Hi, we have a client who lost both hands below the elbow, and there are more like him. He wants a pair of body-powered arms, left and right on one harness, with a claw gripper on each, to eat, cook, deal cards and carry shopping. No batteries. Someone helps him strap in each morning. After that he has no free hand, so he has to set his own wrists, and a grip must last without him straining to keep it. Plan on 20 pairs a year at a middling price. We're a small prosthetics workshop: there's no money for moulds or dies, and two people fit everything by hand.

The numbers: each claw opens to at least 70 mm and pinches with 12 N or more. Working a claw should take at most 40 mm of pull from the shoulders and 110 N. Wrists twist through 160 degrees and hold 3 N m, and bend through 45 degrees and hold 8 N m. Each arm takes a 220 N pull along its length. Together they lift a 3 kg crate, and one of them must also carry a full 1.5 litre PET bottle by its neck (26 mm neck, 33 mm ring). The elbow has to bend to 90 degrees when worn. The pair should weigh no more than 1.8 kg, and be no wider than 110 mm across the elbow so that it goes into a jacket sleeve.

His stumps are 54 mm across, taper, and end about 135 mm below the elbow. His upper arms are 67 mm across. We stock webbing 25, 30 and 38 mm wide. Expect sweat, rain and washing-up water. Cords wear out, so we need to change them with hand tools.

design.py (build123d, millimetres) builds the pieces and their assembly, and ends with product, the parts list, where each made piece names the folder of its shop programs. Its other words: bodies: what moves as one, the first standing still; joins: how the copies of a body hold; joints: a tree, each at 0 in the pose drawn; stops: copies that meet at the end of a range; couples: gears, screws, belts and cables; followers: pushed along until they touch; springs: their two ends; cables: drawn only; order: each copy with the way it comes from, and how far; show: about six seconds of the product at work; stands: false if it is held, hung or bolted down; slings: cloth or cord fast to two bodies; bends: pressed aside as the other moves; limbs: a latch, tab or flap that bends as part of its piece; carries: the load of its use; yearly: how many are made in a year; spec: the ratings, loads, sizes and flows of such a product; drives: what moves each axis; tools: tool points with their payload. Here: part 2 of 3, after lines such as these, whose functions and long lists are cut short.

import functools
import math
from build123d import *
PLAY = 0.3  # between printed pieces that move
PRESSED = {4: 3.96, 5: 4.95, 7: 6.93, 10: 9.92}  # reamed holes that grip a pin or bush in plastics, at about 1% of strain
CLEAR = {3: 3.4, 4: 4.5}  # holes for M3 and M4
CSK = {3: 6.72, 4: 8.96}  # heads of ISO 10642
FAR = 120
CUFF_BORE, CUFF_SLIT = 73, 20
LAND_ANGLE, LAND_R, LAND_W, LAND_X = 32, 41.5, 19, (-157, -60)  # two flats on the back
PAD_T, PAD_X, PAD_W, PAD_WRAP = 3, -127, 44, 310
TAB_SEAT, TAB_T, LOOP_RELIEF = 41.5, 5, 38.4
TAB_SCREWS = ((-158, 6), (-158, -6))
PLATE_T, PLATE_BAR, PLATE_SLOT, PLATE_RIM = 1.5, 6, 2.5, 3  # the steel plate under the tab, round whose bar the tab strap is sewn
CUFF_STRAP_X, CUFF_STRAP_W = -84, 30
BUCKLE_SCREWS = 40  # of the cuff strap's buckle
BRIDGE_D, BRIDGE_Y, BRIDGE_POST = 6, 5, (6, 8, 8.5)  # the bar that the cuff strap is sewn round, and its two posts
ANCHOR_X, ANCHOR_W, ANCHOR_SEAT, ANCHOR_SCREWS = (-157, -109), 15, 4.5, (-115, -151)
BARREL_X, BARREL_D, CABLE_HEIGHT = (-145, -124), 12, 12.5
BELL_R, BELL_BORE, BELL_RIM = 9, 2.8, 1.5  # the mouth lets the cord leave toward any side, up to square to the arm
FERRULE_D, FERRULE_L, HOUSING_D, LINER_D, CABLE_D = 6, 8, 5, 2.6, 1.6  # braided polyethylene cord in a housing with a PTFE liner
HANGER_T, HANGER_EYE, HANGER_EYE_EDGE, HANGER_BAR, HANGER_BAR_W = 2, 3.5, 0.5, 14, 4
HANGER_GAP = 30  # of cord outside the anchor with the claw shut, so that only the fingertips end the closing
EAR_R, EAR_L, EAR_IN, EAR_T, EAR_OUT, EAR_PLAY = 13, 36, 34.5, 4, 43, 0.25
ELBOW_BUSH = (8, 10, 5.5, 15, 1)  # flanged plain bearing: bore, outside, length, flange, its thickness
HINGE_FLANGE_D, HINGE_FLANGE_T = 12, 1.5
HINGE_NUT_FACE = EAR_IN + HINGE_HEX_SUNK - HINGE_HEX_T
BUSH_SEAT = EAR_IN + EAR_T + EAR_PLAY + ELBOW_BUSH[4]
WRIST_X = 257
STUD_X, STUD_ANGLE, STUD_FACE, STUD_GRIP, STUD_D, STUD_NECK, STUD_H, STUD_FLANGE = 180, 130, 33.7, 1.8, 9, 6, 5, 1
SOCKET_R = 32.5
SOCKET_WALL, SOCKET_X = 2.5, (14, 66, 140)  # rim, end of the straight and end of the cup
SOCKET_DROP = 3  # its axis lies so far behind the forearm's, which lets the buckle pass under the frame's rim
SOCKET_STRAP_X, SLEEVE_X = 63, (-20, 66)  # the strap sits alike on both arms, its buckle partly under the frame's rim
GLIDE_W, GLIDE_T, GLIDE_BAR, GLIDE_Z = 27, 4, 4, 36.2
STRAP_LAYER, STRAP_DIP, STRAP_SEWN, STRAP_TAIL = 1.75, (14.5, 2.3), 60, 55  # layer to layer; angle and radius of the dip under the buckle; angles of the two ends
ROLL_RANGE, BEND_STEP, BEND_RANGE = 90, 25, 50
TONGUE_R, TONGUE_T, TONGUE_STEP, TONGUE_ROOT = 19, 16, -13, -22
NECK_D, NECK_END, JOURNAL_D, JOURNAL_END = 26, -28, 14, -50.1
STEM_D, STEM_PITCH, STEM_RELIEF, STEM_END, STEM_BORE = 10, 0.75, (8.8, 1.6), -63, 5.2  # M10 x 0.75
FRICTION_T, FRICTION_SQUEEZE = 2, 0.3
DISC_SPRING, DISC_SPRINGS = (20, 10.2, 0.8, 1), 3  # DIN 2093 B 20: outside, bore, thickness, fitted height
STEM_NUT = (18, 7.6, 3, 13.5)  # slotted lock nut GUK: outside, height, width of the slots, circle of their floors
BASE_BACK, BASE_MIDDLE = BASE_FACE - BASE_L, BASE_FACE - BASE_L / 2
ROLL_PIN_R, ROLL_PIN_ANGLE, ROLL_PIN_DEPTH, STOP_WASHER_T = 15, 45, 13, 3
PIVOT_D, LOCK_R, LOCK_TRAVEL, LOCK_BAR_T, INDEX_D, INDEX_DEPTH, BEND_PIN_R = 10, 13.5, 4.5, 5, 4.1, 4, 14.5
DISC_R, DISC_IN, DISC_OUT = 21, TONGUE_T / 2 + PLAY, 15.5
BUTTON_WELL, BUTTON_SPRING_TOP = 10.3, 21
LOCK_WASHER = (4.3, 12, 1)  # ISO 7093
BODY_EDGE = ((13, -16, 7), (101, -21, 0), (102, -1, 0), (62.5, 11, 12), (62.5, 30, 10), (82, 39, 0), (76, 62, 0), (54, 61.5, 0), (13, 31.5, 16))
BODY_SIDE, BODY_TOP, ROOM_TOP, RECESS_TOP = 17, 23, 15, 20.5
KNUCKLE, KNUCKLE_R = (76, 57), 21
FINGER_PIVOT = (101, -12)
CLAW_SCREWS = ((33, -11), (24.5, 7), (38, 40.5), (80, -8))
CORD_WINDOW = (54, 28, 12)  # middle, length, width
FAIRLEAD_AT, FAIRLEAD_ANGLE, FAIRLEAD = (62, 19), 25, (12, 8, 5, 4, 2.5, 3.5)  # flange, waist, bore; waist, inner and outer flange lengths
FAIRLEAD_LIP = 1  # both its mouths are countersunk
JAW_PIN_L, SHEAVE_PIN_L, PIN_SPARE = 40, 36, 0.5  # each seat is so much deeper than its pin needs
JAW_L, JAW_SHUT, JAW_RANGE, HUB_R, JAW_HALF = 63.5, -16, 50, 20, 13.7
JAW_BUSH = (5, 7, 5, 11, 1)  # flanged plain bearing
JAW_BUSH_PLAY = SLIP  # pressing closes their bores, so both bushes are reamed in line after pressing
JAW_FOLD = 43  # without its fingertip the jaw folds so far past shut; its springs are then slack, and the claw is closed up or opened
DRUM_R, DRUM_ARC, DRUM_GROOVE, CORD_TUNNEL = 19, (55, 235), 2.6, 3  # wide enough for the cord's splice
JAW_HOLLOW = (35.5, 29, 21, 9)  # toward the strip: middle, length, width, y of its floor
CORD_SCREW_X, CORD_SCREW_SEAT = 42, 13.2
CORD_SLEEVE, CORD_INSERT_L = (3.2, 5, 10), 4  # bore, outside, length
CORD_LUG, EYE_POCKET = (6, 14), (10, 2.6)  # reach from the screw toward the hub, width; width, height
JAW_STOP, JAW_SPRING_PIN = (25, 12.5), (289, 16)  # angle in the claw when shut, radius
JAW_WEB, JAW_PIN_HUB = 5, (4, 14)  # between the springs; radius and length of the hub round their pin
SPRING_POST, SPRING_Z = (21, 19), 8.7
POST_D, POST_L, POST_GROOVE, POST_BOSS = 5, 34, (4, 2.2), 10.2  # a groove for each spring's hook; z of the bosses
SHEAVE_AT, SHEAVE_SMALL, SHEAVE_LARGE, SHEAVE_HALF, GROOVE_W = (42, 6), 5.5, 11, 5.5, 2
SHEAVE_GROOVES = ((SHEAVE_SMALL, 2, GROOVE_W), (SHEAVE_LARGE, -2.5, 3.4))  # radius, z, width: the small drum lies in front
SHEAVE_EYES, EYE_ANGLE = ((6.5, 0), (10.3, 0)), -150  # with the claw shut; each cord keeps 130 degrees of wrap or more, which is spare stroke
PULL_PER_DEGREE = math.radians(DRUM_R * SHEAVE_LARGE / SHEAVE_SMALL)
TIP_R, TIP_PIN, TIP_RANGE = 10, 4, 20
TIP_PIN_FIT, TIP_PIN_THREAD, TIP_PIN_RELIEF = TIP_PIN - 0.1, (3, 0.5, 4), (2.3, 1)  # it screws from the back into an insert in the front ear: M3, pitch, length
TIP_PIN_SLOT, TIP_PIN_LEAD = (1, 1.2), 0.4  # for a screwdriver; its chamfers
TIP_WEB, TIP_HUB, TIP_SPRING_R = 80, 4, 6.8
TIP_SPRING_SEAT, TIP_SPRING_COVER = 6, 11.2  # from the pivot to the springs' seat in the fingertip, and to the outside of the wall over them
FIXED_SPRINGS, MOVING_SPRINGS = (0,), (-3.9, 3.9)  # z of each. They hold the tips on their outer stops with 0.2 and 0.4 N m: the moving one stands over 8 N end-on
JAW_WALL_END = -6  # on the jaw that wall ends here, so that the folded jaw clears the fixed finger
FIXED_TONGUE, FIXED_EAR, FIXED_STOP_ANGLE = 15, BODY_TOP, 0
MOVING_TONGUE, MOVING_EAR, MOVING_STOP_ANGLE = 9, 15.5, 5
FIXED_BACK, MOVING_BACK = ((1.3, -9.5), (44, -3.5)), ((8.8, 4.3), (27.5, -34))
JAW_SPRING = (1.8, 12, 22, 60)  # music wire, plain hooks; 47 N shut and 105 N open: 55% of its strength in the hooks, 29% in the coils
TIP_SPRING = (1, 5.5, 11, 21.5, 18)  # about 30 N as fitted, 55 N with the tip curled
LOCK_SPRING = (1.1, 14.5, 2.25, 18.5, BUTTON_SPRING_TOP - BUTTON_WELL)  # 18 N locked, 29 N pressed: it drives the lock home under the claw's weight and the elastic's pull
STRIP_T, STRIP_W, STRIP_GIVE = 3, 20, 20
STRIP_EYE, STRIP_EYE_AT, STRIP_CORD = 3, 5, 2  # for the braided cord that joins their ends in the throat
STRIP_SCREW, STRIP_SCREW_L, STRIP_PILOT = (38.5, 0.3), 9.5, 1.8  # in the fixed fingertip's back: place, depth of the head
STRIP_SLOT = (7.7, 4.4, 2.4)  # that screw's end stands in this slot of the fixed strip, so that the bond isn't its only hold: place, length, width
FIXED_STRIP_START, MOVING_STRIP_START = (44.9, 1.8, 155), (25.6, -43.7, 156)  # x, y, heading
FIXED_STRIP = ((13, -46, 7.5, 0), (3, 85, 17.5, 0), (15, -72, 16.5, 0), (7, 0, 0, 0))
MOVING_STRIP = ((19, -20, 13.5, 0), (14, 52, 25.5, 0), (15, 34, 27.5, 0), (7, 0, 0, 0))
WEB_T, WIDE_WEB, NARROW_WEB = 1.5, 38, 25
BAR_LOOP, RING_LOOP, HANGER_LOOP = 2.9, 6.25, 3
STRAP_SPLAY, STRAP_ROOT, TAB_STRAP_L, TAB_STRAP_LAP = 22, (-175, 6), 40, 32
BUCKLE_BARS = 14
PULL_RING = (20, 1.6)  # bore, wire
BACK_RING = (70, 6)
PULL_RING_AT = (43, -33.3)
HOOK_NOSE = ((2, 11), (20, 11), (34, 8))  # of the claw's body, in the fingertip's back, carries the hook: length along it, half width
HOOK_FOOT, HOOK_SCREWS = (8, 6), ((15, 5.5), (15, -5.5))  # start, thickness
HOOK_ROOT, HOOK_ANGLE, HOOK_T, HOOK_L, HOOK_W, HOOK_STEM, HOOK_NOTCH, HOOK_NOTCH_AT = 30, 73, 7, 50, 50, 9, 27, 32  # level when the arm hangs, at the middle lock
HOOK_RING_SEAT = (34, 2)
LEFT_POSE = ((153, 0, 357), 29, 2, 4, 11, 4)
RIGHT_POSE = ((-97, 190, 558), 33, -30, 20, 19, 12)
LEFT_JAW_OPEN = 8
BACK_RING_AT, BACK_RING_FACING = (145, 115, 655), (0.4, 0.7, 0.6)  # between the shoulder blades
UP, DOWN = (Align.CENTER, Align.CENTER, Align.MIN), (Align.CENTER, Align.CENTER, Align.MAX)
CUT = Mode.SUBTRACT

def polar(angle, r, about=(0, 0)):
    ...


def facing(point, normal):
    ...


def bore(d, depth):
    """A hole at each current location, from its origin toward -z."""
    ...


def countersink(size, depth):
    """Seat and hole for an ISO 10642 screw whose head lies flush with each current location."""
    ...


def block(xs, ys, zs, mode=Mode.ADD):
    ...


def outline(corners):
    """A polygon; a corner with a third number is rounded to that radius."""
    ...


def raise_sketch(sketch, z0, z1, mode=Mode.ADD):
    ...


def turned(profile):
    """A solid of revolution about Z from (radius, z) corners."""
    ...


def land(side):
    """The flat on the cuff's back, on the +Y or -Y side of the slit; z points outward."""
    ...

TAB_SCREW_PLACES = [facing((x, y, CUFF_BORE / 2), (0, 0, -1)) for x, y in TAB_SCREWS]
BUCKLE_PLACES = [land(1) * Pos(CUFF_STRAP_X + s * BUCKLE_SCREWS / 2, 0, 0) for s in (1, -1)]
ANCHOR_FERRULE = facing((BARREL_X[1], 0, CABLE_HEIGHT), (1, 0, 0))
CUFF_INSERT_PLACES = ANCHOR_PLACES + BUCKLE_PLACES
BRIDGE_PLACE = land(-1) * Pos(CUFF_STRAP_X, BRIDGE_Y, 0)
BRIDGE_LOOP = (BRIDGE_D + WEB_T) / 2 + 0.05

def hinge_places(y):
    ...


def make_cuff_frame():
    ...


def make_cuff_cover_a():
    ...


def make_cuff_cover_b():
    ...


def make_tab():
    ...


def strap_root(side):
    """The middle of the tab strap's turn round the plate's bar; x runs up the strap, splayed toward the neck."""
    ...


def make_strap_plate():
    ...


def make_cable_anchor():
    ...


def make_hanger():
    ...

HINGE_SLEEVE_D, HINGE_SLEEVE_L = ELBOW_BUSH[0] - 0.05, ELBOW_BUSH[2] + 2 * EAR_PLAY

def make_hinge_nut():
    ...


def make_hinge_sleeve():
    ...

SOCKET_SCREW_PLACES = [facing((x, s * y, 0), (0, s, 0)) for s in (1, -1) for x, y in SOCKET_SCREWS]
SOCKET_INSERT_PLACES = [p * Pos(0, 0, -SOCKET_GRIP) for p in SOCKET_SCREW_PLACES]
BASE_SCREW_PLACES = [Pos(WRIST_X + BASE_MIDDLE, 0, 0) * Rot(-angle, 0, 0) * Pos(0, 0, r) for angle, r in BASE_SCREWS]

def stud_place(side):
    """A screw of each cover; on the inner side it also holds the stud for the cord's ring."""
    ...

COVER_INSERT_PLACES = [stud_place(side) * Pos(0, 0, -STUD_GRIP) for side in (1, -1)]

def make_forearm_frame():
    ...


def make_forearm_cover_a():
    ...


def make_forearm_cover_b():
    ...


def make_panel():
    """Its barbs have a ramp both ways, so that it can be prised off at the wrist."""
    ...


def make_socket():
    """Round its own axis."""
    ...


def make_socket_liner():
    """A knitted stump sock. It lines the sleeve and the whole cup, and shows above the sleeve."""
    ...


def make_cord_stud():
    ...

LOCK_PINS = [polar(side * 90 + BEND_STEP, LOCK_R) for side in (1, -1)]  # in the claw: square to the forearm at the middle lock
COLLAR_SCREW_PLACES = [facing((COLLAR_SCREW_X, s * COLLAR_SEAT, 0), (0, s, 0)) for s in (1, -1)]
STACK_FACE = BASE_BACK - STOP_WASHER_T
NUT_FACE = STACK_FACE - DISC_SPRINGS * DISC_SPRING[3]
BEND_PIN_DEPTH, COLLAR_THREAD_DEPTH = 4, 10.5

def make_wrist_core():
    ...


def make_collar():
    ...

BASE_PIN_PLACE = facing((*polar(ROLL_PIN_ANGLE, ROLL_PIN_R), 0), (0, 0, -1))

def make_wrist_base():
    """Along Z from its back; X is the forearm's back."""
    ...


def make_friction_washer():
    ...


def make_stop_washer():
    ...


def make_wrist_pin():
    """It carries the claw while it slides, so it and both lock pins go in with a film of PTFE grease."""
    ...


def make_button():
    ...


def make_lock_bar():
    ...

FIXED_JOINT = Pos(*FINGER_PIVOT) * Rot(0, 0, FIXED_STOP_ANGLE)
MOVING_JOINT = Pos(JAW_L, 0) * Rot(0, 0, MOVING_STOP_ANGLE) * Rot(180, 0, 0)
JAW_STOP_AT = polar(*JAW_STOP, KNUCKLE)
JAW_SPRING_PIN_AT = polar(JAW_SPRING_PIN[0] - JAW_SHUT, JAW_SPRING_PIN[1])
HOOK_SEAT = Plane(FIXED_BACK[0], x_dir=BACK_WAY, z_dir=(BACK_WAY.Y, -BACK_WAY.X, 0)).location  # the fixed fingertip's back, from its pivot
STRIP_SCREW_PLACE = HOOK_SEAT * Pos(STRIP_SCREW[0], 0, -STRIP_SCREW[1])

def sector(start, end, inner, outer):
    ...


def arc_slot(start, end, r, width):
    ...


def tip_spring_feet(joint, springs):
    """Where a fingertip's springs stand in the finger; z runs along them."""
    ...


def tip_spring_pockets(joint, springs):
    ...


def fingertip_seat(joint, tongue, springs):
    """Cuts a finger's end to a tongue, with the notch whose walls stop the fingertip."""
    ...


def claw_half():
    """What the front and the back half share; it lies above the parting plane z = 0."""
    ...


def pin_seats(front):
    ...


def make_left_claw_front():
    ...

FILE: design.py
@functools.cache
def make_left_claw_back():
    with BuildPart() as half:
        add(claw_half())
        pin_seats(False)
        with Locations(*LOCK_PINS):
            Hole(INDEX_D / 2)
        with Locations(*[(x, y, ROOM_TOP) for x, y in CLAW_SCREWS]):
            Cylinder(3, FAR, align=UP, mode=CUT)
            bore(CLEAR[3], FAR)
        mirror(about=Plane.XY, mode=Mode.REPLACE)
    return half.part


def nose_outline(start, grow=0):
    side = [(start, HOOK_NOSE[0][1] + grow), *[(x + grow, half + grow) for x, half in HOOK_NOSE[1:]]]
    return outline([*[(x, -half) for x, half in side], *reversed(side)])


def hook_nose(grow):
    """Round the fixed fingertip's pivot. The fingertip lies on it, and curls away from it."""
    with BuildPart() as nose:
        extrude(HOOK_SEAT * Pos(0, 0, grow) * nose_outline(HOOK_NOSE[0][0], grow), amount=-2 * TIP_R)
        split(bisect_by=Plane.XZ)
    return nose.part


def right_claw_half(left_half, keep):
    with BuildPart() as half:
        add(left_half)
        with Locations(FINGER_PIVOT):
            add(hook_nose(0))
        split(bisect_by=Plane.XY, keep=keep)
        with Locations(*[Pos(*FINGER_PIVOT) * HOOK_SEAT * Pos(x, y) for x, y in HOOK_SCREWS]):
            bore(5, TIP_R)  # M4 inserts
        mirror(about=Plane.XZ, mode=Mode.REPLACE)
    return half.part


def make_right_claw_front():
    return right_claw_half(make_left_claw_front(), Keep.TOP)


def make_right_claw_back():
    return right_claw_half(make_left_claw_back(), Keep.BOTTOM)


def make_spring_post():
    root, width = POST_GROOVE
    with BuildPart() as post:
        Cylinder(POST_D / 2, POST_L)
        chamfer(post.edges().filter_by(GeomType.CIRCLE), 0.5)
        with Locations((0, 0, SPRING_Z), (0, 0, -SPRING_Z)):
            Cylinder(POST_D, width, mode=CUT)
            Cylinder(root / 2, width)
    return post.part


def finger_body(back, halves, corners, inward):
    """A finger that tapers in thickness along its rounded back, cut to its outline."""
    start, end = Vector(back[0]), Vector(back[1])
    along = (end - start).normalized()
    across = Vector(-along.Y, along.X) * inward
    with BuildPart() as finger:
        for share in (-0.3, 1.3):
            with BuildSketch(Plane(start + (end - start) * share + across * 25, x_dir=across, z_dir=along)):
                RectangleRounded(50, 2 * (halves[0] + (halves[1] - halves[0]) * share), 3.5)
        loft()
        extrude(outline(corners), amount=FAR, both=True, mode=Mode.INTERSECT)
    return finger.part


CORD_HEAD = facing((CORD_SCREW_X, CORD_SCREW_SEAT, 0), (0, 1, 0))
CORD_LUG_FACE = CORD_SCREW_SEAT - CORD_SLEEVE[2] - CORD_INSERT_L
CORD_INSERT_PLACE = facing((CORD_SCREW_X, CORD_LUG_FACE, 0), (0, -1, 0))


def make_jaw():
    pin, (middle, length, width, floor) = JAW_SPRING_PIN_AT, JAW_HOLLOW
    with BuildPart() as jaw:
        Cylinder(HUB_R, 2 * JAW_HALF)
        with Locations((JAW_L, 0)):
            Cylinder(TIP_R, 2 * MOVING_TONGUE)
        add(finger_body(((3, 19.6), (JAW_L, 10.5)), (JAW_HALF - 0.4, JAW_HALF - 0.4), [(3, 25), (JAW_L - 1, 25), (JAW_L - 1, -6), (52.5, -12.5, 4), (3, -9)], -1))
        foot = TIP_SPRING_SEAT - TIP_SPRING[4]
        wall = outline([(foot, 0), (0, 0), (JAW_WALL_END, TIP_SPRING_COVER, 1), (foot, TIP_SPRING_COVER)])
        extrude(MOVING_JOINT * wall, amount=MOVING_TONGUE, both=True)  # over the fingertip's springs
        fingertip_seat(MOVING_JOINT, MOVING_TONGUE, MOVING_SPRINGS)
        with BuildSketch(Plane.XZ.offset(-floor)):
            with Locations((middle, 0)):
                RectangleRounded(length, width, 4)
        extrude(amount=FAR, mode=CUT)
        # Pockets that the springs sweep from open to folded, on both sides of the web that holds their pin
        post = Vector(SPRING_POST) - Vector(KNUCKLE)
        with BuildSketch(mode=Mode.PRIVATE) as pocket:
            Polygon(pin, *[post.rotate(Axis.Z, -JAW_SHUT - opened) for opened in (JAW_RANGE, 0, -JAW_FOLD)], align=None)
            offset(amount=JAW_SPRING[1] / 2 + PLAY)
            with Locations(pin):
                Circle(JAW_SPRING[1] / 2 + 1)
        raise_sketch(pocket.sketch, JAW_WEB / 2, FAR, CUT)
        raise_sketch(pocket.sketch, -FAR, -JAW_WEB / 2, CUT)
        with Locations(pin):
            Cylinder(*JAW_PIN_HUB)
            Hole(PRESSED[4] / 2)
        # From the drum's groove the cord runs through a tunnel into the hollow, and to the pocket for its eye
        raise_sketch(sector(*DRUM_ARC, DRUM_R - CABLE_D / 2, HUB_R + 4), -DRUM_GROOVE / 2, DRUM_GROOVE / 2, CUT)
        with Locations(Rot(0, 0, DRUM_ARC[0]) * facing((DRUM_R, 1, 0), (0, 1, 0))):
            bore(CORD_TUNNEL, HUB_R)
        block((CORD_SCREW_X - CORD_LUG[0], middle + length / 2), (CORD_LUG_FACE, floor), (-CORD_LUG[1] / 2, CORD_LUG[1] / 2))
        with BuildSketch(Plane.XZ.offset(-floor)):
            SlotCenterPoint((CORD_SCREW_X - CORD_LUG[0], 0), (CORD_SCREW_X, 0), EYE_POCKET[0])
        extrude(amount=EYE_POCKET[1], mode=CUT)
        with Locations(CORD_HEAD):
            Cylinder(3.3, 3, align=UP, mode=CUT)
            bore(CORD_SLEEVE[1] + PLAY, CORD_SLEEVE[2])
        with Locations(CORD_INSERT_PLACE):
            bore(4, CORD_INSERT_L)  # M3 insert
        stop = JAW_STOP[0] - JAW_SHUT
        raise_sketch(arc_slot(stop - JAW_RANGE + 1, stop + JAW_FOLD, JAW_STOP[1], 4.5), -FAR, FAR, CUT)
        Hole(PRESSED[JAW_BUSH[1]] / 2)
    return jaw.part


def pad_corners(start, length):
    """The face of a fingertip that the strip is bonded to."""
    side = 90 if start is FIXED_STRIP_START else -90
    tip = polar(start[2] + side, STRIP_T / 2, start[:2])
    return tip, polar(start[2], length, tip)


def tip_pin_shank(ear):
    return 2 * ear - TIP_PIN_THREAD[2]


def make_tip_pin(ear):
    """From its shoulder, which seats on the insert, so that it doesn't pinch the ears."""
    (thread_d, _, thread_l), (relief_d, relief_w), shank = TIP_PIN_THREAD, TIP_PIN_RELIEF, tip_pin_shank(ear)
    with BuildPart() as pin:
        Cylinder(TIP_PIN_FIT / 2, shank, align=DOWN)
        chamfer(pin.edges().filter_by(GeomType.CIRCLE), TIP_PIN_LEAD / 2)
        Cylinder(relief_d / 2, relief_w, align=UP)
        with Locations((0, 0, relief_w)):
            Cylinder(thread_d / 2, thread_l - relief_w, align=UP)
        chamfer(pin.edges().group_by(Axis.Z)[-1], TIP_PIN_LEAD)
        with Locations((0, 0, -shank)):
            Box(FAR, TIP_PIN_SLOT[0], 2 * TIP_PIN_SLOT[1], mode=CUT)
    return pin.part


def make_fixed_tip_pin():
    return make_tip_pin(FIXED_EAR)


def make_moving_tip_pin():
    return make_tip_pin(MOVING_EAR)


def fingertip(body, joint, tongue, ear):
    with BuildPart() as tip:
        add(body)
        add(turned([(0, -ear), (TIP_R, -ear, 1.2), (TIP_R, ear, 1.2), (0, ear)]))
        Cylinder(TIP_R + PLAY, 2 * (tongue + PLAY), mode=CUT)
        extrude(joint * sector(0, TIP_WEB, TIP_HUB + PLAY, TIP_R + 0.6), amount=tongue + PLAY, both=True)
        Hole(TIP_PIN / 2)  # also takes the M3 insert
    return tip.part


@functools.cache
def make_fixed_fingertip():
    tip, heel = pad_corners(FIXED_STRIP_START, FIXED_STRIP[0][0] + 2.5)
    body = finger_body(FIXED_BACK, (19.5, 11), [(3, -15), (tip[0] - 3, -15), tip, heel, (25.5, 12.5, 3), (15, 8.5, 12), (6.5, 8.5), (3, 0)], 1)
    crest = polar(TIP_WEB, TIP_SPRING_COVER / math.sin(math.radians(TIP_WEB)))
    cover = outline([polar(TIP_WEB, TIP_SPRING_R), (3 * TIP_SPRING_SEAT, TIP_SPRING_R), (TIP_SPRING_SEAT + 2, TIP_SPRING_COVER, 4), crest])
    joint = Rot(0, 0, FIXED_STOP_ANGLE)
    with BuildPart() as finger:
        add(fingertip(body, joint, FIXED_TONGUE, FIXED_EAR))
        extrude(joint * cover, amount=STRIP_W / 2, both=True)  # the wall over its spring
        tip_spring_pockets(joint, FIXED_SPRINGS)
        with Locations(STRIP_SCREW_PLACE):
            Cylinder(2.4, 3, align=UP, mode=CUT)
            bore(STRIP_PILOT, FAR)
    return finger.part


def make_moving_fingertip():
    tip, heel = pad_corners(MOVING_STRIP_START, MOVING_STRIP[0][0])
    body = finger_body(MOVING_BACK, (13.5, 10.8), [(4, 0), (8, 5), (20, 5), (29, -34), tip, heel, (12, -23, 8), (2.2, -9.5)], -1)
    joint = Rot(0, 0, MOVING_STOP_ANGLE) * Rot(180, 0, 0)
    with BuildPart() as finger:
        add(fingertip(body, joint, MOVING_TONGUE, MOVING_EAR))
        tip_spring_pockets(joint, MOVING_SPRINGS)
    return finger.part


def make_hook_fingertip():
    with BuildPart() as tip:
        add(make_fixed_fingertip())
        add(hook_nose(PLAY), mode=CUT)
    return tip.part


HOOK_PLATE = Pos(HOOK_ROOT, 0, 0) * Rot(0, -HOOK_ANGLE, 0)  # z points toward the wrist
HOOK_NECK_Y = (HOOK_STEM + HOOK_NOTCH) / 2


def make_bottle_hook():
    (start, foot), root, prong = HOOK_FOOT, HOOK_NOSE[-1][1], 2 * HOOK_NOTCH_AT - HOOK_L
    side = [(-8, root), (7, root, 3), (prong, HOOK_W / 2, 3), (HOOK_L, HOOK_W / 2, 3)]
    with BuildPart() as heel:
        top = (HOOK_PLATE * Pos(prong - 3, 0, HOOK_T / 2)).position
        corner = top.X - (top.Z - foot) / math.tan(math.radians(HOOK_ANGLE))
        extrude(Plane.XZ * outline([(start, 0), (HOOK_ROOT, 0), (top.X, top.Z), (corner, foot, 6), (start, foot, 2.5)]), amount=FAR, both=True)
        extrude(nose_outline(start), amount=FAR, mode=Mode.INTERSECT)
    with BuildPart() as hook:
        with BuildSketch(Plane(HOOK_PLATE)):
            add(outline([*[(x, -y, *r) for x, y, *r in side], *reversed(side)]))
            with Locations(*[(HOOK_NOTCH_AT, s * (HOOK_NECK_Y + HOOK_W / 2)) for s in (1, -1)]):
                SlotCenterToCenter(HOOK_W, HOOK_NOTCH, rotation=90, mode=CUT)
        extrude(amount=HOOK_T / 2, both=True)
        with Locations(*[HOOK_PLATE * Pos(HOOK_NOTCH_AT, s * HOOK_NECK_Y, HOOK_T / 2) for s in (1, -1)]):
            bore(*HOOK_RING_SEAT)  # the prongs reach past its middle, so the bottle must be lifted to come out
        split(bisect_by=Plane.XY)
        add(heel.part)
        with Locations(*[(x, y, foot) for x, y in HOOK_SCREWS]):
            countersink(4, foot)
    return hook.part


SHEAVE_FLANGE, SHEAVE_HUB, SHEAVE_BORE = SHEAVE_LARGE + 2, SHEAVE_SMALL + 3.5, 4.1
SHEAVE_SHOULDER = SHEAVE_GROOVES[0][1] - GROOVE_W / 2


def make_sheave():
    with BuildPart() as sheave:
        Cylinder(SHEAVE_HUB, 2 * SHEAVE_HALF)
        with Locations((0, 0, -SHEAVE_HALF)):
            Cylinder(SHEAVE_FLANGE, SHEAVE_HALF + SHEAVE_SHOULDER, align=UP)
        for r, z, width in SHEAVE_GROOVES:
            with BuildSketch(Plane.XY.offset(z)):
                Circle(2 * SHEAVE_FLANGE)
                Circle(r - CABLE_D / 2, mode=CUT)
            extrude(amount=width / 2, both=True, mode=CUT)
        Hole(SHEAVE_BORE / 2)
        with Locations(*SHEAVE_EYES):
            Hole(1)  # the cords are knotted through these, on the back, while the claw lies open
    return sheave.part


def fairlead_profile():
    flange, waist, hole, length, inner, outer = FAIRLEAD
    a, b = -length / 2 + 0.5, length / 2 - 0.5
    return [(hole / 2, a - inner + FAIRLEAD_LIP), (hole / 2 + FAIRLEAD_LIP, a - inner), (flange / 2, a - inner), (flange / 2, a), (waist / 2, a), (waist / 2, b), (flange / 2, b), (flange / 2, b + outer - 1),
            (flange / 2 - 1, b + outer), (hole / 2 + FAIRLEAD_LIP, b + outer), (hole / 2, b + outer - FAIRLEAD_LIP)]


def make_fairlead():
    return turned(fairlead_profile())


BACK_SLOPE = math.degrees(math.atan2(BODY_EDGE[1][1] - BODY_EDGE[0][1], BODY_EDGE[1][0] - BODY_EDGE[0][0]))
TOGGLE_FOOT, TOGGLE_W = 15.5, 16  # from the ring's centre
TOGGLE_EDGE = ((-5, TOGGLE_FOOT, 1), (26, TOGGLE_FOOT, 1), (19, 3, 5), (-3, 5, 3))
TOGGLE_NECK, TOGGLE_FLANGE = 3, (22, 2, 18)  # through the claw's wall, and behind it: length, thickness, width
TOGGLE_KNOT, TOGGLE_WELL = (16, 9, 2), 6  # seat and well for the knot of the strips' cord
# The elastic draws the claw in while the wrist's button is pressed, so that the wearer needs no second hand to bend it; it doesn't pull on the strips.
# It is 85 long, and stays stretched by 10 to 85% (about 5 to 18 N) over all roll and bend. Either arm takes one; the right has it rigged
ELASTIC_D, ELASTIC_MOUTH, ELASTIC_SLOPE, ELASTIC_RUN = 3, (-3.7, 8.5, -4.2), 6, 28
ELASTIC_PLACE = facing(ELASTIC_MOUTH, (*polar(180 + ELASTIC_SLOPE, 1), 0))


def make_toggle():
    """Round the centre of the ring that parks in it. Both halves of the claw close on its neck; the strips' cord and the elastic are knotted behind it."""
    middle, r = CORD_WINDOW[0] - PULL_RING_AT[0] - 0.8, ELASTIC_D / 2 + PLAY
    with BuildPart() as toggle:
        extrude(outline(TOGGLE_EDGE), amount=TOGGLE_W / 2, both=True)
        chamfer(toggle.edges().group_by(Axis.Z)[0] + toggle.edges().group_by(Axis.Z)[-1], 0.8)
        Torus((PULL_RING[0] + PULL_RING[1]) / 2, PULL_RING[1] / 2 + 0.3, mode=CUT)
        with BuildSketch(Plane.XZ.offset(-TOGGLE_FOOT)):
            with Locations((middle, 0)):
                SlotOverall(CORD_WINDOW[1] - 0.4, CORD_WINDOW[2] - 0.4)
        extrude(amount=-TOGGLE_NECK)
        with Locations((middle, TOGGLE_FOOT + TOGGLE_NECK + TOGGLE_FLANGE[1] / 2)):
            Box(*TOGGLE_FLANGE)
        with Locations(facing(TOGGLE_KNOT, (0, -1, 0))):
            Cylinder(TOGGLE_WELL / 2, FAR, align=UP, mode=CUT)
            bore(STRIP_CORD + 2 * PLAY, FAR)
        with Locations(ELASTIC_PLACE):  # its mouth is rounded
            add(turned([(0, 1), (r + 1.8, 1), (r, -0.8, 3), (r, -FAR), (0, -FAR)]), mode=CUT)
    return toggle.part


def make_spring(sizes):
    wire, outer, _, _, fitted = sizes
    with BuildPart() as spring:
        Cylinder(outer / 2, fitted, align=UP)
        Hole(outer / 2 - wire)
    return spring.part


def jaw_spring_ends(opened):
    """Its hooks lie round the post in the body and the pin in the jaw."""
    post, pin = Vector(SPRING_POST), Vector(polar(JAW_SPRING_PIN[0] + opened, JAW_SPRING_PIN[1], KNUCKLE))
    way = (pin - post).normalized()
    reach = (POST_GROOVE[0] + JAW_SPRING[0]) / 2
    return post - way * reach, pin + way * reach


def jaw_spring(opened):
    start, end = jaw_spring_ends(opened)
    return (*JAW_SPRING, round((end - start).length, 2))


def make_hooked_spring(sizes):
    wire, outer, _, _, fitted = sizes
    hook_r = (outer - wire) / 2
    hook_l = 2 * hook_r - wire / 2
    with BuildPart() as spring:
        with BuildSketch(Plane.XY.offset(hook_l)):
            Circle(outer / 2)
            Circle(outer / 2 - wire, mode=CUT)
        extrude(amount=fitted - 2 * hook_l)
        with Locations((0, 0, hook_r), (0, 0, fitted - hook_r)):
            Torus(hook_r, wire / 2, rotation=(90, 0, 0))
        block((-outer, outer), (-outer, outer), (0, fitted), Mode.INTERSECT)
    return spring.part


def make_left_jaw_spring():
    return make_hooked_spring(jaw_spring(LEFT_JAW_OPEN))


def make_right_jaw_spring():
    return make_hooked_spring(jaw_spring(0))


def make_fingertip_spring():
    return make_spring(TIP_SPRING)


def make_lock_spring():
    return make_spring(LOCK_SPRING)


# ---- Bands: webbing, strips, sleeve and pad. Each starts at its origin along +X, with its middle plane at z = 0

def along_bend(angle, radius, skew):
    """The move from the start of a bend to its end, on the band's centre line."""
    lift, drift = math.copysign(radius, angle), radius * math.radians(abs(angle)) * math.tan(math.radians(skew))
    return Rot(0, 0, skew) * Pos(0, -drift, lift) * Rot(0, -angle, 0) * Pos(0, 0, -lift) * Rot(0, 0, -skew)


def walk(steps):
    """Where a band stands after these steps."""
    here = Location()
    for length, angle, radius, skew in steps:
        here = here * Pos(length, 0, 0) * along_bend(angle, radius, skew)
    return here


def band(steps, width, thickness):
    def across(place, skew):
        w, t = width / 2 / math.cos(math.radians(skew)), thickness / 2
        return Wire.make_polygon([(place * Rot(0, 0, skew) * Pos(0, y, z)).position for y, z in ((-w, -t), (w, -t), (w, t), (-w, t))])

    lengths, here, last = [], Location(), 0
    for length, angle, radius, skew in steps:
        start, here = here, here * Pos(length, 0, 0)
        if length:
            lengths.append(Solid.make_loft([across(start, last), across(here, skew)], ruled=True))
        if angle and skew:
            lengths.append(Solid.make_loft([across(here * along_bend(angle * k / 12, radius, skew), skew) for k in range(13)]))
        elif angle:
            axis = Axis((0, 0, math.copysign(radius, angle)), (0, -math.copysign(1, angle), 0)).located(here)
            lengths.append(Solid.revolve(Face(across(here, 0)), abs(angle), axis))
        here, last = here * along_bend(angle, radius, skew), skew
    faces = [face for piece in lengths for face in piece.faces()]
    ends = [face.center() for face in faces]
    with BuildPart() as part:  # the lengths are joined end to end
        add(Solid(Shell([face for face, at in zip(faces, ends) if sum((at - other).length < 0.001 for other in ends) == 1])))
    return part.part


def loop(radius, close, way=-1):
    """The three steps that take a strap round a bar and lay it on itself: (angle, radius) of the turn, the slope, (angle, radius) of the landing."""
    a, landing = math.radians(close), 6
    slope = (radius * (1 + math.cos(a)) - landing * (1 - math.cos(a)) - WEB_T - 0.05) / math.sin(a)
    return (way * (180 + close), radius), slope, (-way * close, landing)


def ends_in_loop(length, radius, close, tail, way=-1):
    turn, slope, landing = loop(radius, close, way)
    return [(length, *turn, 0), (slope, *landing, 0), (tail, 0, 0, 0)]


def starts_in_loop(radius, close, tail, way=-1):
    turn, slope, landing = loop(radius, close, way)
    return [(tail, *landing, 0), (slope, *turn, 0)]


def strip_place(start):
    return Pos(*start[:2]) * Rot(0, 0, start[2]) * Rot(-90, 0, 0)


def make_strip(steps):
    with BuildPart() as strip:
        add(band(steps, STRIP_W, STRIP_T))
        with Locations(walk(steps) * Pos(-STRIP_EYE_AT, 0, 0)):
            Cylinder(STRIP_EYE / 2, 2 * STRIP_T, mode=CUT)
    return strip.part


def make_fixed_strip():
    with BuildPart() as strip:
        add(make_strip(FIXED_STRIP))
        with BuildSketch():
            with Locations((STRIP_SLOT[0], 0)):
                SlotOverall(*STRIP_SLOT[1:])
        extrude(amount=STRIP_T, both=True, mode=CUT)
    return strip.part


def make_moving_strip():
    return make_strip(MOVING_STRIP)


PAD_STEPS = [(0, PAD_WRAP, (CUFF_BORE - PAD_T) / 2, 0)]
SLEEVE_R = SOCKET_R - SOCKET_WALL - WEB_T / 2
SLEEVE_STEPS = [(0, 359, SLEEVE_R, 0)]


def make_cuff_pad():
    return band(PAD_STEPS, PAD_W, PAD_T)


def make_sleeve():
    return band(SLEEVE_STEPS, SLEEVE_X[1] - SLEEVE_X[0], WEB_T)


def round_the_arm(x, radius, angle):
    """Starts a band that curls round the X axis, at this angle from the back."""
    return Pos(x, 0, 0) * Rot(angle, 0, 0) * Pos(0, 0, -radius) * Rot(0, 0, 90)


def wrap(first, circles, last):
    """Steps of a band that runs round circles, from its first heading to its last. A circle: centre, and radius (positive if the band curls up)."""
    steps, heading, length = [], first, 0
    for (centre, r), following in zip(circles, [*circles[1:], None]):
        leaves, straight = last, 0
        if following:
            span, offset = Vector(following[0]) - Vector(centre), following[1] - r
            straight = round(math.sqrt(max(0, span.length ** 2 - offset ** 2)), 4)
            leaves = math.degrees(math.atan2(span.Y, span.X) - math.atan2(offset, straight))
        steps.append((length, (leaves - heading) % math.copysign(360, r), abs(r), 0))
        heading, length = leaves, straight
    return steps


def socket_strap_steps():
    """Sewn round the buckle's middle bar; then once round the socket, up through the buckle, over that bar and out as a tail."""
    axis, bar, r, loop_r = (0, 0), (0, GLIDE_Z), SOCKET_R + WEB_T / 2, GLIDE_BAR / 2 + WEB_T / 2 + 0.05
    y, z = polar(90 - STRAP_DIP[0], r + 2 * STRAP_LAYER + STRAP_DIP[1])
    circles = [(axis, r + STRAP_LAYER), ((y, z), -STRAP_DIP[1] - STRAP_LAYER), (bar, loop_r), (axis, -r),
               ((-y, z - STRAP_LAYER / 2), STRAP_DIP[1]), (bar, -loop_r - STRAP_LAYER), ((y, z), STRAP_DIP[1]), (axis, -r - 2 * STRAP_LAYER)]
    return wrap(180 - STRAP_SEWN, circles, -STRAP_TAIL)


SOCKET_STRAP_PLACE = Pos(SOCKET_STRAP_X, 0, 0) * Rot(-STRAP_SEWN, 0, 0) * Plane((0, 0, SOCKET_R + WEB_T / 2 + STRAP_LAYER), x_dir=(0, -1, 0), z_dir=(0, 0, -1)).location


def make_socket_strap():
    return band(socket_strap_steps(), WIDE_WEB, WEB_T)


# One closed loop round the plate's bar and the buckle's, box-stitched where its ends lap
TAB_STRAP_STEPS = [(TAB_STRAP_L, 180, BAR_LOOP, 0), (TAB_STRAP_L, 180, BAR_LOOP + WEB_T / 2 + 0.025, 0), (TAB_STRAP_LAP, 0, 0, 0)]


def make_tab_strap():
    return band(TAB_STRAP_STEPS, WIDE_WEB, WEB_T)

LEFT_SHOULDER, LEFT_SHOULDER_END = [(80.5, -91.5, 20, -22), (55.5, -33.5, 25, -41)], 105
RIGHT_SHOULDER, RIGHT_SHOULDER_END = [(74, -78.5, 20, 3), (22.5, -84.5, 50, 46)], 102
LEFT_TAIL = [(39, 33, 20, -36), (23, -121, 25, 29), (16, 31, 30, -14), (35, 0, 0, 0)]
RIGHT_TAIL = [(47, 93, 10, 51), (87, 61, 20, 24), (12, 0, 0, 0)]
BUCKLE_LOOP = starts_in_loop(BAR_LOOP, 25, 52, way=1)
CONTROL_LOOP = starts_in_loop(HANGER_LOOP, 25, 30, way=1)
CUFF_LAP = 45  # degrees of the cuff strap's bend over which its end is sewn down
CONTROL_TAIL, ADJUSTER_AT = 42, 26  # the end that is drawn through the adjuster, and how far its tip lies from the adjuster's middle
LEFT_SHOULDER_STEPS = BUCKLE_LOOP + LEFT_SHOULDER + ends_in_loop(LEFT_SHOULDER_END, RING_LOOP, 18, 24)
RIGHT_SHOULDER_STEPS = BUCKLE_LOOP + RIGHT_SHOULDER + ends_in_loop(RIGHT_SHOULDER_END, RING_LOOP, 18, 24)


CUFF_FLAT = LAND_W / 2 + 0.5
CUFF_BEND = LAND_R + WEB_T / 2 - CUFF_FLAT / math.tan(math.radians(LAND_ANGLE))


def cuff_loop():
    """The cuff strap's end, from where it is sewn down to where it has passed round the bridge."""
    close = 35
    turn, slope, landing = loop(BRIDGE_LOOP, close)
    reach = (BRIDGE_LOOP + landing[1]) * math.sin(math.radians(close)) + slope * math.cos(math.radians(close))
    return [(0, -CUFF_LAP, CUFF_BEND + WEB_T + 0.05, 0), (BRIDGE_Y + CUFF_FLAT - reach, *landing, 0), (slope, *turn, 0)]


def cuff_strap_steps(tail):
    return cuff_loop() + [(BRIDGE_Y + CUFF_FLAT, 2 * LAND_ANGLE, CUFF_BEND, 0)] + tail


def make_left_cuff_strap():
    return band(cuff_strap_steps(LEFT_TAIL), CUFF_STRAP_W, WEB_T)


def make_right_cuff_strap():
    return band(cuff_strap_steps(RIGHT_TAIL), CUFF_STRAP_W, WEB_T)


def make_left_shoulder_strap():
    return band(LEFT_SHOULDER_STEPS, WIDE_WEB, WEB_T)


def make_right_shoulder_strap():
    return band(RIGHT_SHOULDER_STEPS, WIDE_WEB, WEB_T)


def make_left_control_strap():
    return band(LEFT.control_steps, NARROW_WEB, WEB_T)


def make_right_control_strap():
    return band(RIGHT.control_steps, NARROW_WEB, WEB_T)


# ---- Bought parts

def make_screw(size, length, head):
    """ISO 4762 (cap), ISO 7380 (button) or ISO 10642 (countersunk), with its hexagon socket."""
    r = size / 2
    rim, top, key = {"cap": ({3: 2.75, 4: 3.5}[size], size, {3: 2.5, 4: 3}[size]), "button": (0.95 * size, 0.55 * size, size / 2 + 0.5), "countersunk": (CSK[size] / 2, 0, size / 2 + 0.5)}[head]
    crown = {"cap": [(r, 0), (rim, 0), (rim, top, 0.4)], "button": [(r, 0), (rim, 0), (rim, 0.75 * top, 0.6 * top), (0.6 * r + 0.4, top)], "countersunk": [(r, r - rim), (rim, 0)]}[head]
    with BuildPart() as screw:
        add(turned([(0, -length), (r - 0.4, -length), (r, 0.4 - length), *crown, (0, top)]))
        with BuildSketch(Plane.XY.offset(top)):
            RegularPolygon(key / 2, 6, major_radius=False)
        extrude(amount=-0.4 * size, mode=CUT)
    return screw.part


def make_insert(size, length):
    return turned([(size / 2, 0), (size / 2, -length), (size / 2 + 0.5, -length), (size / 2 + 0.5, 0)])


def make_dowel(d, length):
    return turned([(0, 0), (d / 2 - 0.3, 0), (d / 2, 0.3), (d / 2, length - 0.3), (d / 2 - 0.3, length), (0, length)])


def make_bush(sizes, play=0.04):
    """The flange stands on z = 0."""
    d, outside, length, flange, t = sizes
    return turned([((d + play) / 2, t), ((d + play) / 2, t - length), (outside / 2, t - length), (outside / 2, 0), (flange / 2, 0), (flange / 2, t)])


def make_washer(d, outside, t):
    return turned([(d / 2, 0), (outside / 2, 0), (outside / 2, t), (d / 2, t)])


def make_tapping_screw():
    """Pan head, 2.2 across."""
    with BuildPart() as screw:
        add(turned([(0, -STRIP_SCREW_L), (0.7, -STRIP_SCREW_L), (1.1, 0.7 - STRIP_SCREW_L), (1.1, 0), (2.1, 0), (2.1, 1.8, 1.1), (0, 1.8)]))
        with Locations(*[Pos(0, 0, 1.8) * Rot(0, 0, angle) for angle in (0, 90)]):
            Box(2.2, 0.5, 2, mode=CUT)
    return screw.part


def make_stem_nut():
    """It sets the wrist's friction, and its nylon ring keeps it set: a blade holds one of its slots while the claw is rolled."""
    outside, height, slot, floor = STEM_NUT
    with BuildPart() as nut:
        add(turned([(STEM_D / 2, 0), (outside / 2 - 1, 0), (outside / 2, 0.6), (outside / 2, 5), (floor / 2 - 0.2, 5), (floor / 2 - 0.2, height, 0.8), (STEM_D / 2, height)]))
        with PolarLocations(outside / 2, 4):
            Box(outside - floor, slot, FAR, mode=CUT)
    return nut.part


def make_disc_spring():
    """As fitted; its rim stands on z = 0."""
    outside, d, t, height = DISC_SPRING
    return turned([(outside / 2, 0), (outside / 2, t), (d / 2, height), (d / 2, height - t)])


def make_ferrule():
    hole = LINER_D / 2 + 0.05
    return turned([(hole, -FERRULE_L), (FERRULE_D / 2, -FERRULE_L), (FERRULE_D / 2, 4), (HOUSING_D / 2 + 0.1, 4), (HOUSING_D / 2 + 0.1, 1 - FERRULE_L), (hole, 1 - FERRULE_L)])


def make_ring(sizes):
    with BuildPart() as ring:
        Torus((sizes[0] + sizes[1]) / 2, sizes[1] / 2)
    return ring.part


def make_shoulder_buckle():
    """Cam buckle for 38 mm webbing; origin over the bar that the tab strap is sewn round."""
    half = WIDE_WEB / 2 + 0.5
    with BuildPart() as buckle:
        for s in (1, -1):
            extrude(Plane.XZ.offset(-s * half) * outline([(-11, -6, 3), (40, -4, 3), (40, 7.5, 3), (-11, 5.5, 3)]), amount=3.5, dir=(0, s, 0))
        with Locations(*[Pos(x, 0, z) * Rot(90, 0, 0) for x, z in ((-8, 3), (0, -BAR_LOOP), (BUCKLE_BARS, BAR_LOOP))]):
            Cylinder(BAR_LOOP - WEB_T / 2 - 0.05, 2 * half + 2)
        block((28, 36), (-half - 1, half + 1), (-3.5, -WEB_T / 2))
        lever = outline([(12, 7, 0.5), (27, 7), (30, 1.5 * WEB_T - 0.1), (34, 1.5 * WEB_T - 0.1), (38, 6, 1), (38, 9.5, 3), (12, 9, 1)])
        extrude(Plane.XZ * lever, amount=half + 1, both=True)
    return buckle.part


def make_cuff_buckle():
    """Screw-on cam buckle for 30 mm webbing."""
    half = CUFF_STRAP_W / 2 + 0.5
    with BuildPart() as buckle:
        with BuildSketch():
            RectangleRounded(BUCKLE_SCREWS + 8, 16, 4)
        extrude(amount=3)
        with BuildSketch():
            RectangleRounded(2 * half + 2, 16, 2)
        extrude(amount=7)
        block((-half, half), (-FAR, FAR), (0, WEB_T - 0.15), CUT)
        with GridLocations(BUCKLE_SCREWS, 1, 2, 1):
            Hole(CLEAR[3] / 2)
    return buckle.part


def make_socket_buckle():
    """Three-bar slide for 38 mm webbing; origin in its middle bar."""
    with BuildPart() as buckle:
        with BuildSketch():
            RectangleRounded(WIDE_WEB + 7, GLIDE_W, 4)
            RectangleRounded(WIDE_WEB + 1, GLIDE_W - 7, 0.4, mode=CUT)
        extrude(amount=GLIDE_T)
        fillet(buckle.faces().sort_by(Axis.Z)[-1].outer_wire().edges(), 1.2)
        Cylinder(GLIDE_BAR / 2, WIDE_WEB + 6, rotation=(0, 90, 0))
    return buckle.part


def make_adjuster():
    """Slide buckle for 25 mm webbing."""
    with BuildPart() as adjuster:
        with BuildSketch(Plane.YZ):
            RectangleRounded(NARROW_WEB + 7, 7, 2)
            Rectangle(NARROW_WEB + 0.6, 2 * WEB_T - 0.1, mode=CUT)
        extrude(amount=11, both=True)
        with GridLocations(9.5, 1, 2, 1):
            Box(6, NARROW_WEB + 0.6, FAR, mode=CUT)
    return adjuster.part



HANGING = Plane((0, 0, 0), x_dir=(0, 0, -1), z_dir=(0, -1, 0)).location
OVER = Rot(180, 0, 0)
BACK_RING_PLACE = facing(BACK_RING_AT, BACK_RING_FACING)


def point(place, *at):
    return [round(v, 3) for v in (place * Pos(*at)).position]


def way(place, *direction):
    return [round(v, 5) for v in ((place * Pos(*direction)).position - place.position).normalized()]


class Arm:
    """Where the links of one arm stand. side is 1 for the left arm and -1 for the right, whose claw is the mirror image."""

    def __init__(self, name, side, pose, opened):
        elbow, swing, reach, twist, self.flexed, self.rolled = pose
        self.name, self.side, self.opened, self.pulled = name, side, opened, opened * PULL_PER_DEGREE
        self.wound = opened * DRUM_R / SHEAVE_SMALL
        self.fore = Pos(elbow) * HANGING * Rot(0, 0, -swing) * Rot(0, -reach, 0) * Rot(twist, 0, 0)
        self.cuff = self.fore * Rot(0, self.flexed, 0)
        self.socket = self.fore * Pos(0, 0, -SOCKET_DROP)
        self.stem = self.fore * Pos(WRIST_X, 0, 0)
        self.wrist = self.stem * Rot(self.rolled, 0, 0)
        self.claw = self.wrist * Rot(0, 0, -side * BEND_STEP)
        self.flat = self.claw if side > 0 else self.claw * OVER  # for pieces that both claws share
        self.jaw = self.flat * Pos(*KNUCKLE) * Rot(0, 0, JAW_SHUT + opened)
        self.fixed_tip, self.moving_tip = self.flat * Pos(*FINGER_PIVOT), self.jaw * Pos(JAW_L, 0)
        self.fixed_strip, self.moving_strip = self.fixed_tip * strip_place(FIXED_STRIP_START), self.moving_tip * strip_place(MOVING_STRIP_START)
        self.joints = self.flat * FIXED_JOINT, self.jaw * MOVING_JOINT
        self.front_ears = [tip * facing((0, 0, side * ear), (0, 0, side)) for tip, ear in ((self.fixed_tip, FIXED_EAR), (self.moving_tip, MOVING_EAR))]
        self.anchor = self.cuff * land(-1)
        self.strap_plate = self.cuff * Pos(0, 0, TAB_SEAT + PLATE_T / 2) * (Location() if side > 0 else OVER) * Pos(0, 0, -PLATE_T / 2)
        self.buckle = self.cuff * strap_root(side) * Pos(TAB_STRAP_L, 0, TAB_SEAT + PLATE_T / 2 + BAR_LOOP)
        self.tab_strap = self.buckle * Pos(0, 0, -2 * BAR_LOOP) * Rot(0, 0, 180)
        self.shoulder_strap = self.buckle * Pos(BUCKLE_BARS, 0, 0) * walk(BUCKLE_LOOP).inverse()
        self.cuff_strap = self.cuff * BRIDGE_PLACE * Plane((0, 0, WEB_T / 2), x_dir=(0, -1, 0), z_dir=(0, 0, -1)).location * walk(cuff_loop()).inverse()
        # Cord, hanger and control strap lie taut in one line, from the anchor's mouth to the nearest point of the back ring
        self.throat = self.anchor * Pos(BARREL_X[0] + BELL_R, 0, CABLE_HEIGHT)
        seen = (BACK_RING_PLACE.inverse() * self.throat).position
        grip = BACK_RING_PLACE * Rot(0, 0, math.degrees(math.atan2(seen.Y, seen.X))) * Pos(sum(BACK_RING) / 2, 0, 0)
        bent = self.throat.x_axis.direction.get_angle(self.throat.position - grip.position)
        self.lead = (BELL_R + BELL_BORE / 2) * math.tan(math.radians(bent / 2))
        corner = (self.throat * Pos(-self.lead, 0, 0)).position
        span = grip.position - corner
        self.line = Plane(corner, x_dir=span, z_dir=span.cross(grip.y_axis.direction)).location
        self.hanger = self.line * Pos(HANGER_GAP + self.pulled, 0, -HANGER_T / 2)
        reach = span.length - HANGER_GAP - self.pulled - HANGER_BAR
        slant = math.asin((HANGER_LOOP + RING_LOOP) / reach)
        self.control_steps = CONTROL_LOOP + ends_in_loop(reach * math.cos(slant), RING_LOOP, 18, CONTROL_TAIL)
        self.control_strap = self.hanger * Pos(HANGER_BAR, 0, HANGER_T / 2) * Rot(0, -math.degrees(slant), 0) * Pos(0, 0, -HANGER_LOOP) * walk(CONTROL_LOOP).inverse()
        self.adjuster = self.control_strap * walk(self.control_steps) * Pos(-ADJUSTER_AT, 0, -WEB_T / 2)
        self.stud = self.fore * stud_place(-side)
        # The left ring is parked in its toggle; the right one is tied to the elastic, and hung on the forearm's stud
        self.toggle = self.flat * Pos(*PULL_RING_AT) * Rot(0, 0, BACK_SLOPE)
        self.ring = self.toggle if side > 0 else self.stud * Pos((PULL_RING[0] - STUD_NECK) / 2, 0, STUD_H / 2)

    def at(self, xy, z=0):
        return self.claw * Pos(xy[0], self.side * xy[1], z)

    def on_stem(self, place, x):
        return place * Plane((x, 0, 0), x_dir=(0, 0, -1), z_dir=(1, 0, 0)).location

    def spring_places(self):
        start, end = jaw_spring_ends(self.opened)
        along = Vector((end - start).X, self.side * (end - start).Y, 0)
        return [self.at(tuple(start), z) * Plane((0, 0, 0), x_dir=(-along.Y, along.X, 0), z_dir=along).location for z in (-SPRING_Z, SPRING_Z)]

    def disc_spring_places(self):
        height = DISC_SPRING[3]
        return [self.on_stem(self.wrist, STACK_FACE - (k + k % 2) * height) * (Location() if k % 2 else OVER) for k in range(DISC_SPRINGS)]

    def tip_spring_places(self):
        return tip_spring_feet(self.joints[0], FIXED_SPRINGS) + tip_spring_feet(self.joints[1], MOVING_SPRINGS)

    def all(self, piece, count=1):
        """This arm's copies of a piece that each arm has count of."""
        return [f"{piece}-{k + 1 + count * (self.side < 0)}" for k in range(count)]

    def one(self, piece):
        return self.all(piece)[0]

    def own(self, piece, number=1):
        """A copy of a piece that is made left- and right-handed."""
        return f"{self.name.capitalize()} {piece}-{number}"

    def fingertip(self):
        return "Fixed fingertip-1" if self.side > 0 else "Hook fingertip-1"


LEFT, RIGHT = ARMS = Arm("left", 1, LEFT_POSE, LEFT_JAW_OPEN), Arm("right", -1, RIGHT_POSE, 0)
HOOK_PLACE = RIGHT.fixed_tip * HOOK_SEAT
SLEEVE_TOP = EAR_IN + EAR_T + HINGE_SLEEVE_L
CUFF_SCREW_PLACES = [p * Pos(0, 0, 3) for p in BUCKLE_PLACES]
LOCK_BAR_PLACE = Pos(0, 0, -DISC_OUT - LOCK_BAR_T)

if __name__ == "__main__":
    cuff_frame, cuff_cover_a, cuff_cover_b, cuff_pad, tab = make_cuff_frame(), make_cuff_cover_a(), make_cuff_cover_b(), make_cuff_pad(), make_tab()
    strap_plate, tab_strap, cable_anchor, hanger = make_strap_plate(), make_tab_strap(), make_cable_anchor(), make_hanger()
    hinge_nut, hinge_sleeve = make_hinge_nut(), make_hinge_sleeve()
    forearm_frame, forearm_cover_a, forearm_cover_b, panel = make_forearm_frame(), make_forearm_cover_a(), make_forearm_cover_b(), make_panel()
    socket, socket_strap, sleeve, socket_liner, cord_stud = make_socket(), make_socket_strap(), make_sleeve(), make_socket_liner(), make_cord_stud()
    wrist_base, wrist_core, collar, friction_washer, stop_washer = make_wrist_base(), make_wrist_core(), make_collar(), make_friction_washer(), make_stop_washer()
    wrist_pin, button, lock_bar, lock_spring = make_wrist_pin(), make_button(), make_lock_bar(), make_lock_spring()
    jaw, moving_fingertip, fixed_strip, moving_strip = make_jaw(), make_moving_fingertip(), make_fixed_strip(), make_moving_strip()
    sheave, fairlead, toggle = make_sheave(), make_fairlead(), make_toggle()
    spring_post, fingertip_spring = make_spring_post(), make_fingertip_spring()
    left_jaw_spring, right_jaw_spring = make_left_jaw_spring(), make_right_jaw_spring()
    shoulder_buckle, cuff_buckle, socket_buckle, adjuster, ferrule = make_shoulder_buckle(), make_cuff_buckle(), make_socket_buckle(), make_adjuster(), make_ferrule()
    elbow_bush, jaw_bush, stem_nut, disc_spring, pull_ring = make_bush(ELBOW_BUSH), make_bush(JAW_BUSH, JAW_BUSH_PLAY), make_stem_nut(), make_disc_spring(), make_ring(PULL_RING)
    lock_washer, cord_sleeve, strip_screw = make_washer(*LOCK_WASHER), make_washer(*CORD_SLEEVE), make_tapping_screw()
    fixed_tip_pin, moving_tip_pin = make_fixed_tip_pin(), make_moving_tip_pin()
    insert_m3x4, insert_m3x6, insert_m4x6 = make_insert(3, 4), make_insert(3, 6), make_insert(4, 6)
    cap_m3x20 = make_screw(3, 20, "cap")
    button_m3x6, button_m3x16, button_m4x8, button_m4x12 = (make_screw(*size, "button") for size in ((3, 6), (3, 16), (4, 8), (4, 12)))
    sunk_m3x8, sunk_m3x10, sunk_m4x12, sunk_m4x14, sunk_m4x16, sunk_m4x20 = (make_screw(*size, "countersunk") for size in ((3, 8), (3, 10), (4, 12), (4, 14), (4, 16), (4, 20)))
    dowel = {size: make_dowel(*size) for size in ((4, 8), (4, 16), (4, 28), (4, SHEAVE_PIN_L), (4, JAW_PIN_L), (5, JAW_PIN_L))}

    assembly = Compound(children=[
        *[a.cuff * cuff_frame for a in ARMS],  # Cuff frame
        *[a.cuff * cuff_cover_a for a in ARMS],  # Cuff cover A
        *[a.cuff * cuff_cover_b for a in ARMS],  # Cuff cover B
        *[a.cuff * round_the_arm(PAD_X, PAD_STEPS[0][2], 180 - PAD_WRAP / 2) * cuff_pad for a in ARMS],  # Cuff pad
        *[a.strap_plate * strap_plate for a in ARMS],  # Strap plate
        *[a.cuff * Pos(0, 0, TAB_SEAT + PLATE_T) * tab for a in ARMS],  # Tab
        *[a.cuff * Pos(x, y, TAB_SEAT + PLATE_T) * OVER * insert_m3x4 for a in ARMS for x, y in TAB_SCREWS],  # Tab insert
        *[a.cuff * p * sunk_m3x10 for a in ARMS for p in TAB_SCREW_PLACES],  # Tab screw
        *[a.cuff * p * insert_m3x4 for a in ARMS for p in CUFF_INSERT_PLACES],  # Cuff insert
        *[a.cuff * p * button_m3x6 for a in ARMS for p in CUFF_SCREW_PLACES],  # Cuff screw
        *[a.cuff * land(1) * Pos(CUFF_STRAP_X, 0, 0) * cuff_buckle for a in ARMS],  # Cuff buckle
        LEFT.cuff_strap * make_left_cuff_strap(),  # Left cuff strap
        RIGHT.cuff_strap * make_right_cuff_strap(),  # Right cuff strap
        *[a.tab_strap * tab_strap for a in ARMS],  # Tab strap
        *[a.buckle * shoulder_buckle for a in ARMS],  # Shoulder buckle
        LEFT.shoulder_strap * make_left_shoulder_strap(),  # Left shoulder strap
        RIGHT.shoulder_strap * make_right_shoulder_strap(),  # Right shoulder strap
        BACK_RING_PLACE * make_ring(BACK_RING),  # Back ring
        LEFT.control_strap * make_left_control_strap(),  # Left control strap
        RIGHT.control_strap * make_right_control_strap(),  # Right control strap
        *[a.adjuster * adjuster for a in ARMS],  # Strap adjuster
        *[a.anchor * cable_anchor for a in ARMS],  # Cable anchor
        *[a.anchor * Pos(x, 0, ANCHOR_SEAT) * sunk_m3x8 for a in ARMS for x in ANCHOR_SCREWS],  # Anchor screw
        *[a.hanger * hanger for a in ARMS],  # Hanger
        *[p * ferrule for a in ARMS for p in (a.anchor * ANCHOR_FERRULE, a.wrist * facing((STEM_END, 0, 0), (-1, 0, 0)))],  # Ferrule
        *[a.cuff * p * hinge_nut for a in ARMS for p in hinge_places(HINGE_NUT_FACE)],  # Hinge nut
        *[a.cuff * p * hinge_sleeve for a in ARMS for p in hinge_places(SLEEVE_TOP)],  # Hinge sleeve
        *[a.cuff * p * button_m4x12 for a in ARMS for p in hinge_places(SLEEVE_TOP + HINGE_FLANGE_T)],  # Hinge screw
        *[a.fore * p * OVER * elbow_bush for a in ARMS for p in hinge_places(BUSH_SEAT)],  # Elbow bush
        *[a.fore * forearm_frame for a in ARMS],  # Forearm frame
        *[a.fore * forearm_cover_a for a in ARMS],  # Forearm cover A
        *[a.fore * forearm_cover_b for a in ARMS],  # Forearm cover B
        *[a.fore * panel for a in ARMS],  # Panel
        *[a.socket * socket for a in ARMS],  # Socket
        *[a.fore * p * insert_m4x6 for a in ARMS for p in SOCKET_INSERT_PLACES],  # Socket insert
        *[a.fore * p * sunk_m4x14 for a in ARMS for p in SOCKET_SCREW_PLACES],  # Socket screw
        *[a.socket * SOCKET_STRAP_PLACE * socket_strap for a in ARMS],  # Socket strap
        *[a.socket * Pos(SOCKET_STRAP_X, 0, GLIDE_Z) * socket_buckle for a in ARMS],  # Socket buckle
        *[a.socket * round_the_arm(sum(SLEEVE_X) / 2, SLEEVE_R, 0.5) * sleeve for a in ARMS],  # Sleeve
        *[a.socket * socket_liner for a in ARMS],  # Socket liner
        *[a.fore * p * insert_m4x6 for a in ARMS for p in COVER_INSERT_PLACES],  # Cover insert
        *[a.fore * stud_place(a.side) * button_m4x8 for a in ARMS],  # Cover screw
        *[a.stud * cord_stud for a in ARMS],  # Cord stud
        *[a.stud * Pos(0, 0, STUD_H) * button_m4x12 for a in ARMS],  # Stud screw
        *[a.on_stem(a.stem, BASE_BACK) * wrist_base for a in ARMS],  # Wrist base
        *[a.fore * p * sunk_m4x16 for a in ARMS for p in BASE_SCREW_PLACES[::2]],  # Base screw
        *[a.fore * p * sunk_m4x20 for a in ARMS for p in BASE_SCREW_PLACES[1::2]],  # Side screw
        *[a.on_stem(a.stem, BASE_BACK) * BASE_PIN_PLACE * Pos(0, 0, -ROLL_PIN_DEPTH) * dowel[4, 16] for a in ARMS],  # Roll pin
        *[a.wrist * wrist_core for a in ARMS],  # Wrist core
        *[a.on_stem(a.wrist, NECK_END - FRICTION_T) * friction_washer for a in ARMS],  # Friction washer
        *[a.on_stem(a.wrist, STACK_FACE) * stop_washer for a in ARMS],  # Stop washer
        *[p * disc_spring for a in ARMS for p in a.disc_spring_places()],  # Disc spring
        *[a.on_stem(a.wrist, NUT_FACE) * OVER * stem_nut for a in ARMS],  # Stem nut
        *[a.wrist * collar for a in ARMS],  # Collar
        *[a.wrist * p * button_m3x16 for a in ARMS for p in COLLAR_SCREW_PLACES],  # Collar screw
        *[a.wrist * Pos(-BEND_PIN_R, 0, TONGUE_T / 2 - BEND_PIN_DEPTH) * dowel[4, 8] for a in ARMS],  # Bend pin
        *[a.wrist * wrist_pin for a in ARMS],  # Wrist pin
        *[a.claw * button for a in ARMS],  # Button
        *[a.claw * Pos(0, 0, BUTTON_WELL) * lock_spring for a in ARMS],  # Lock spring
        *[a.wrist * LOCK_BAR_PLACE * lock_bar for a in ARMS],  # Lock bar
        *[a.at(xy) * LOCK_BAR_PLACE * dowel[4, 16] for a in ARMS for xy in LOCK_PINS],  # Lock pin
        *[a.claw * LOCK_BAR_PLACE * OVER * lock_washer for a in ARMS],  # Lock washer
        *[a.claw * LOCK_BAR_PLACE * OVER * Pos(0, 0, LOCK_WASHER[2]) * button_m4x8 for a in ARMS],  # Lock screw
        LEFT.claw * make_left_claw_front(),  # Left claw front
        LEFT.claw * make_left_claw_back(),  # Left claw back
        RIGHT.claw * make_right_claw_front(),  # Right claw front
        RIGHT.claw * make_right_claw_back(),  # Right claw back
        *[a.at(xy) * OVER * insert_m3x6 for a in ARMS for xy in CLAW_SCREWS],  # Claw insert
        *[a.at(xy, -ROOM_TOP) * OVER * cap_m3x20 for a in ARMS for xy in CLAW_SCREWS],  # Claw screw
        *[a.at(KNUCKLE, -JAW_PIN_L / 2) * dowel[5, JAW_PIN_L] for a in ARMS],  # Jaw pin
        *[a.at(SHEAVE_AT, -SHEAVE_PIN_L / 2) * dowel[4, SHEAVE_PIN_L] for a in ARMS],  # Cross pin
        *[a.at(JAW_STOP_AT, -JAW_PIN_L / 2) * dowel[4, JAW_PIN_L] for a in ARMS],  # Jaw stop pin
        *[a.at(SPRING_POST) * spring_post for a in ARMS],  # Spring post
        *[a.jaw * jaw for a in ARMS],  # Jaw
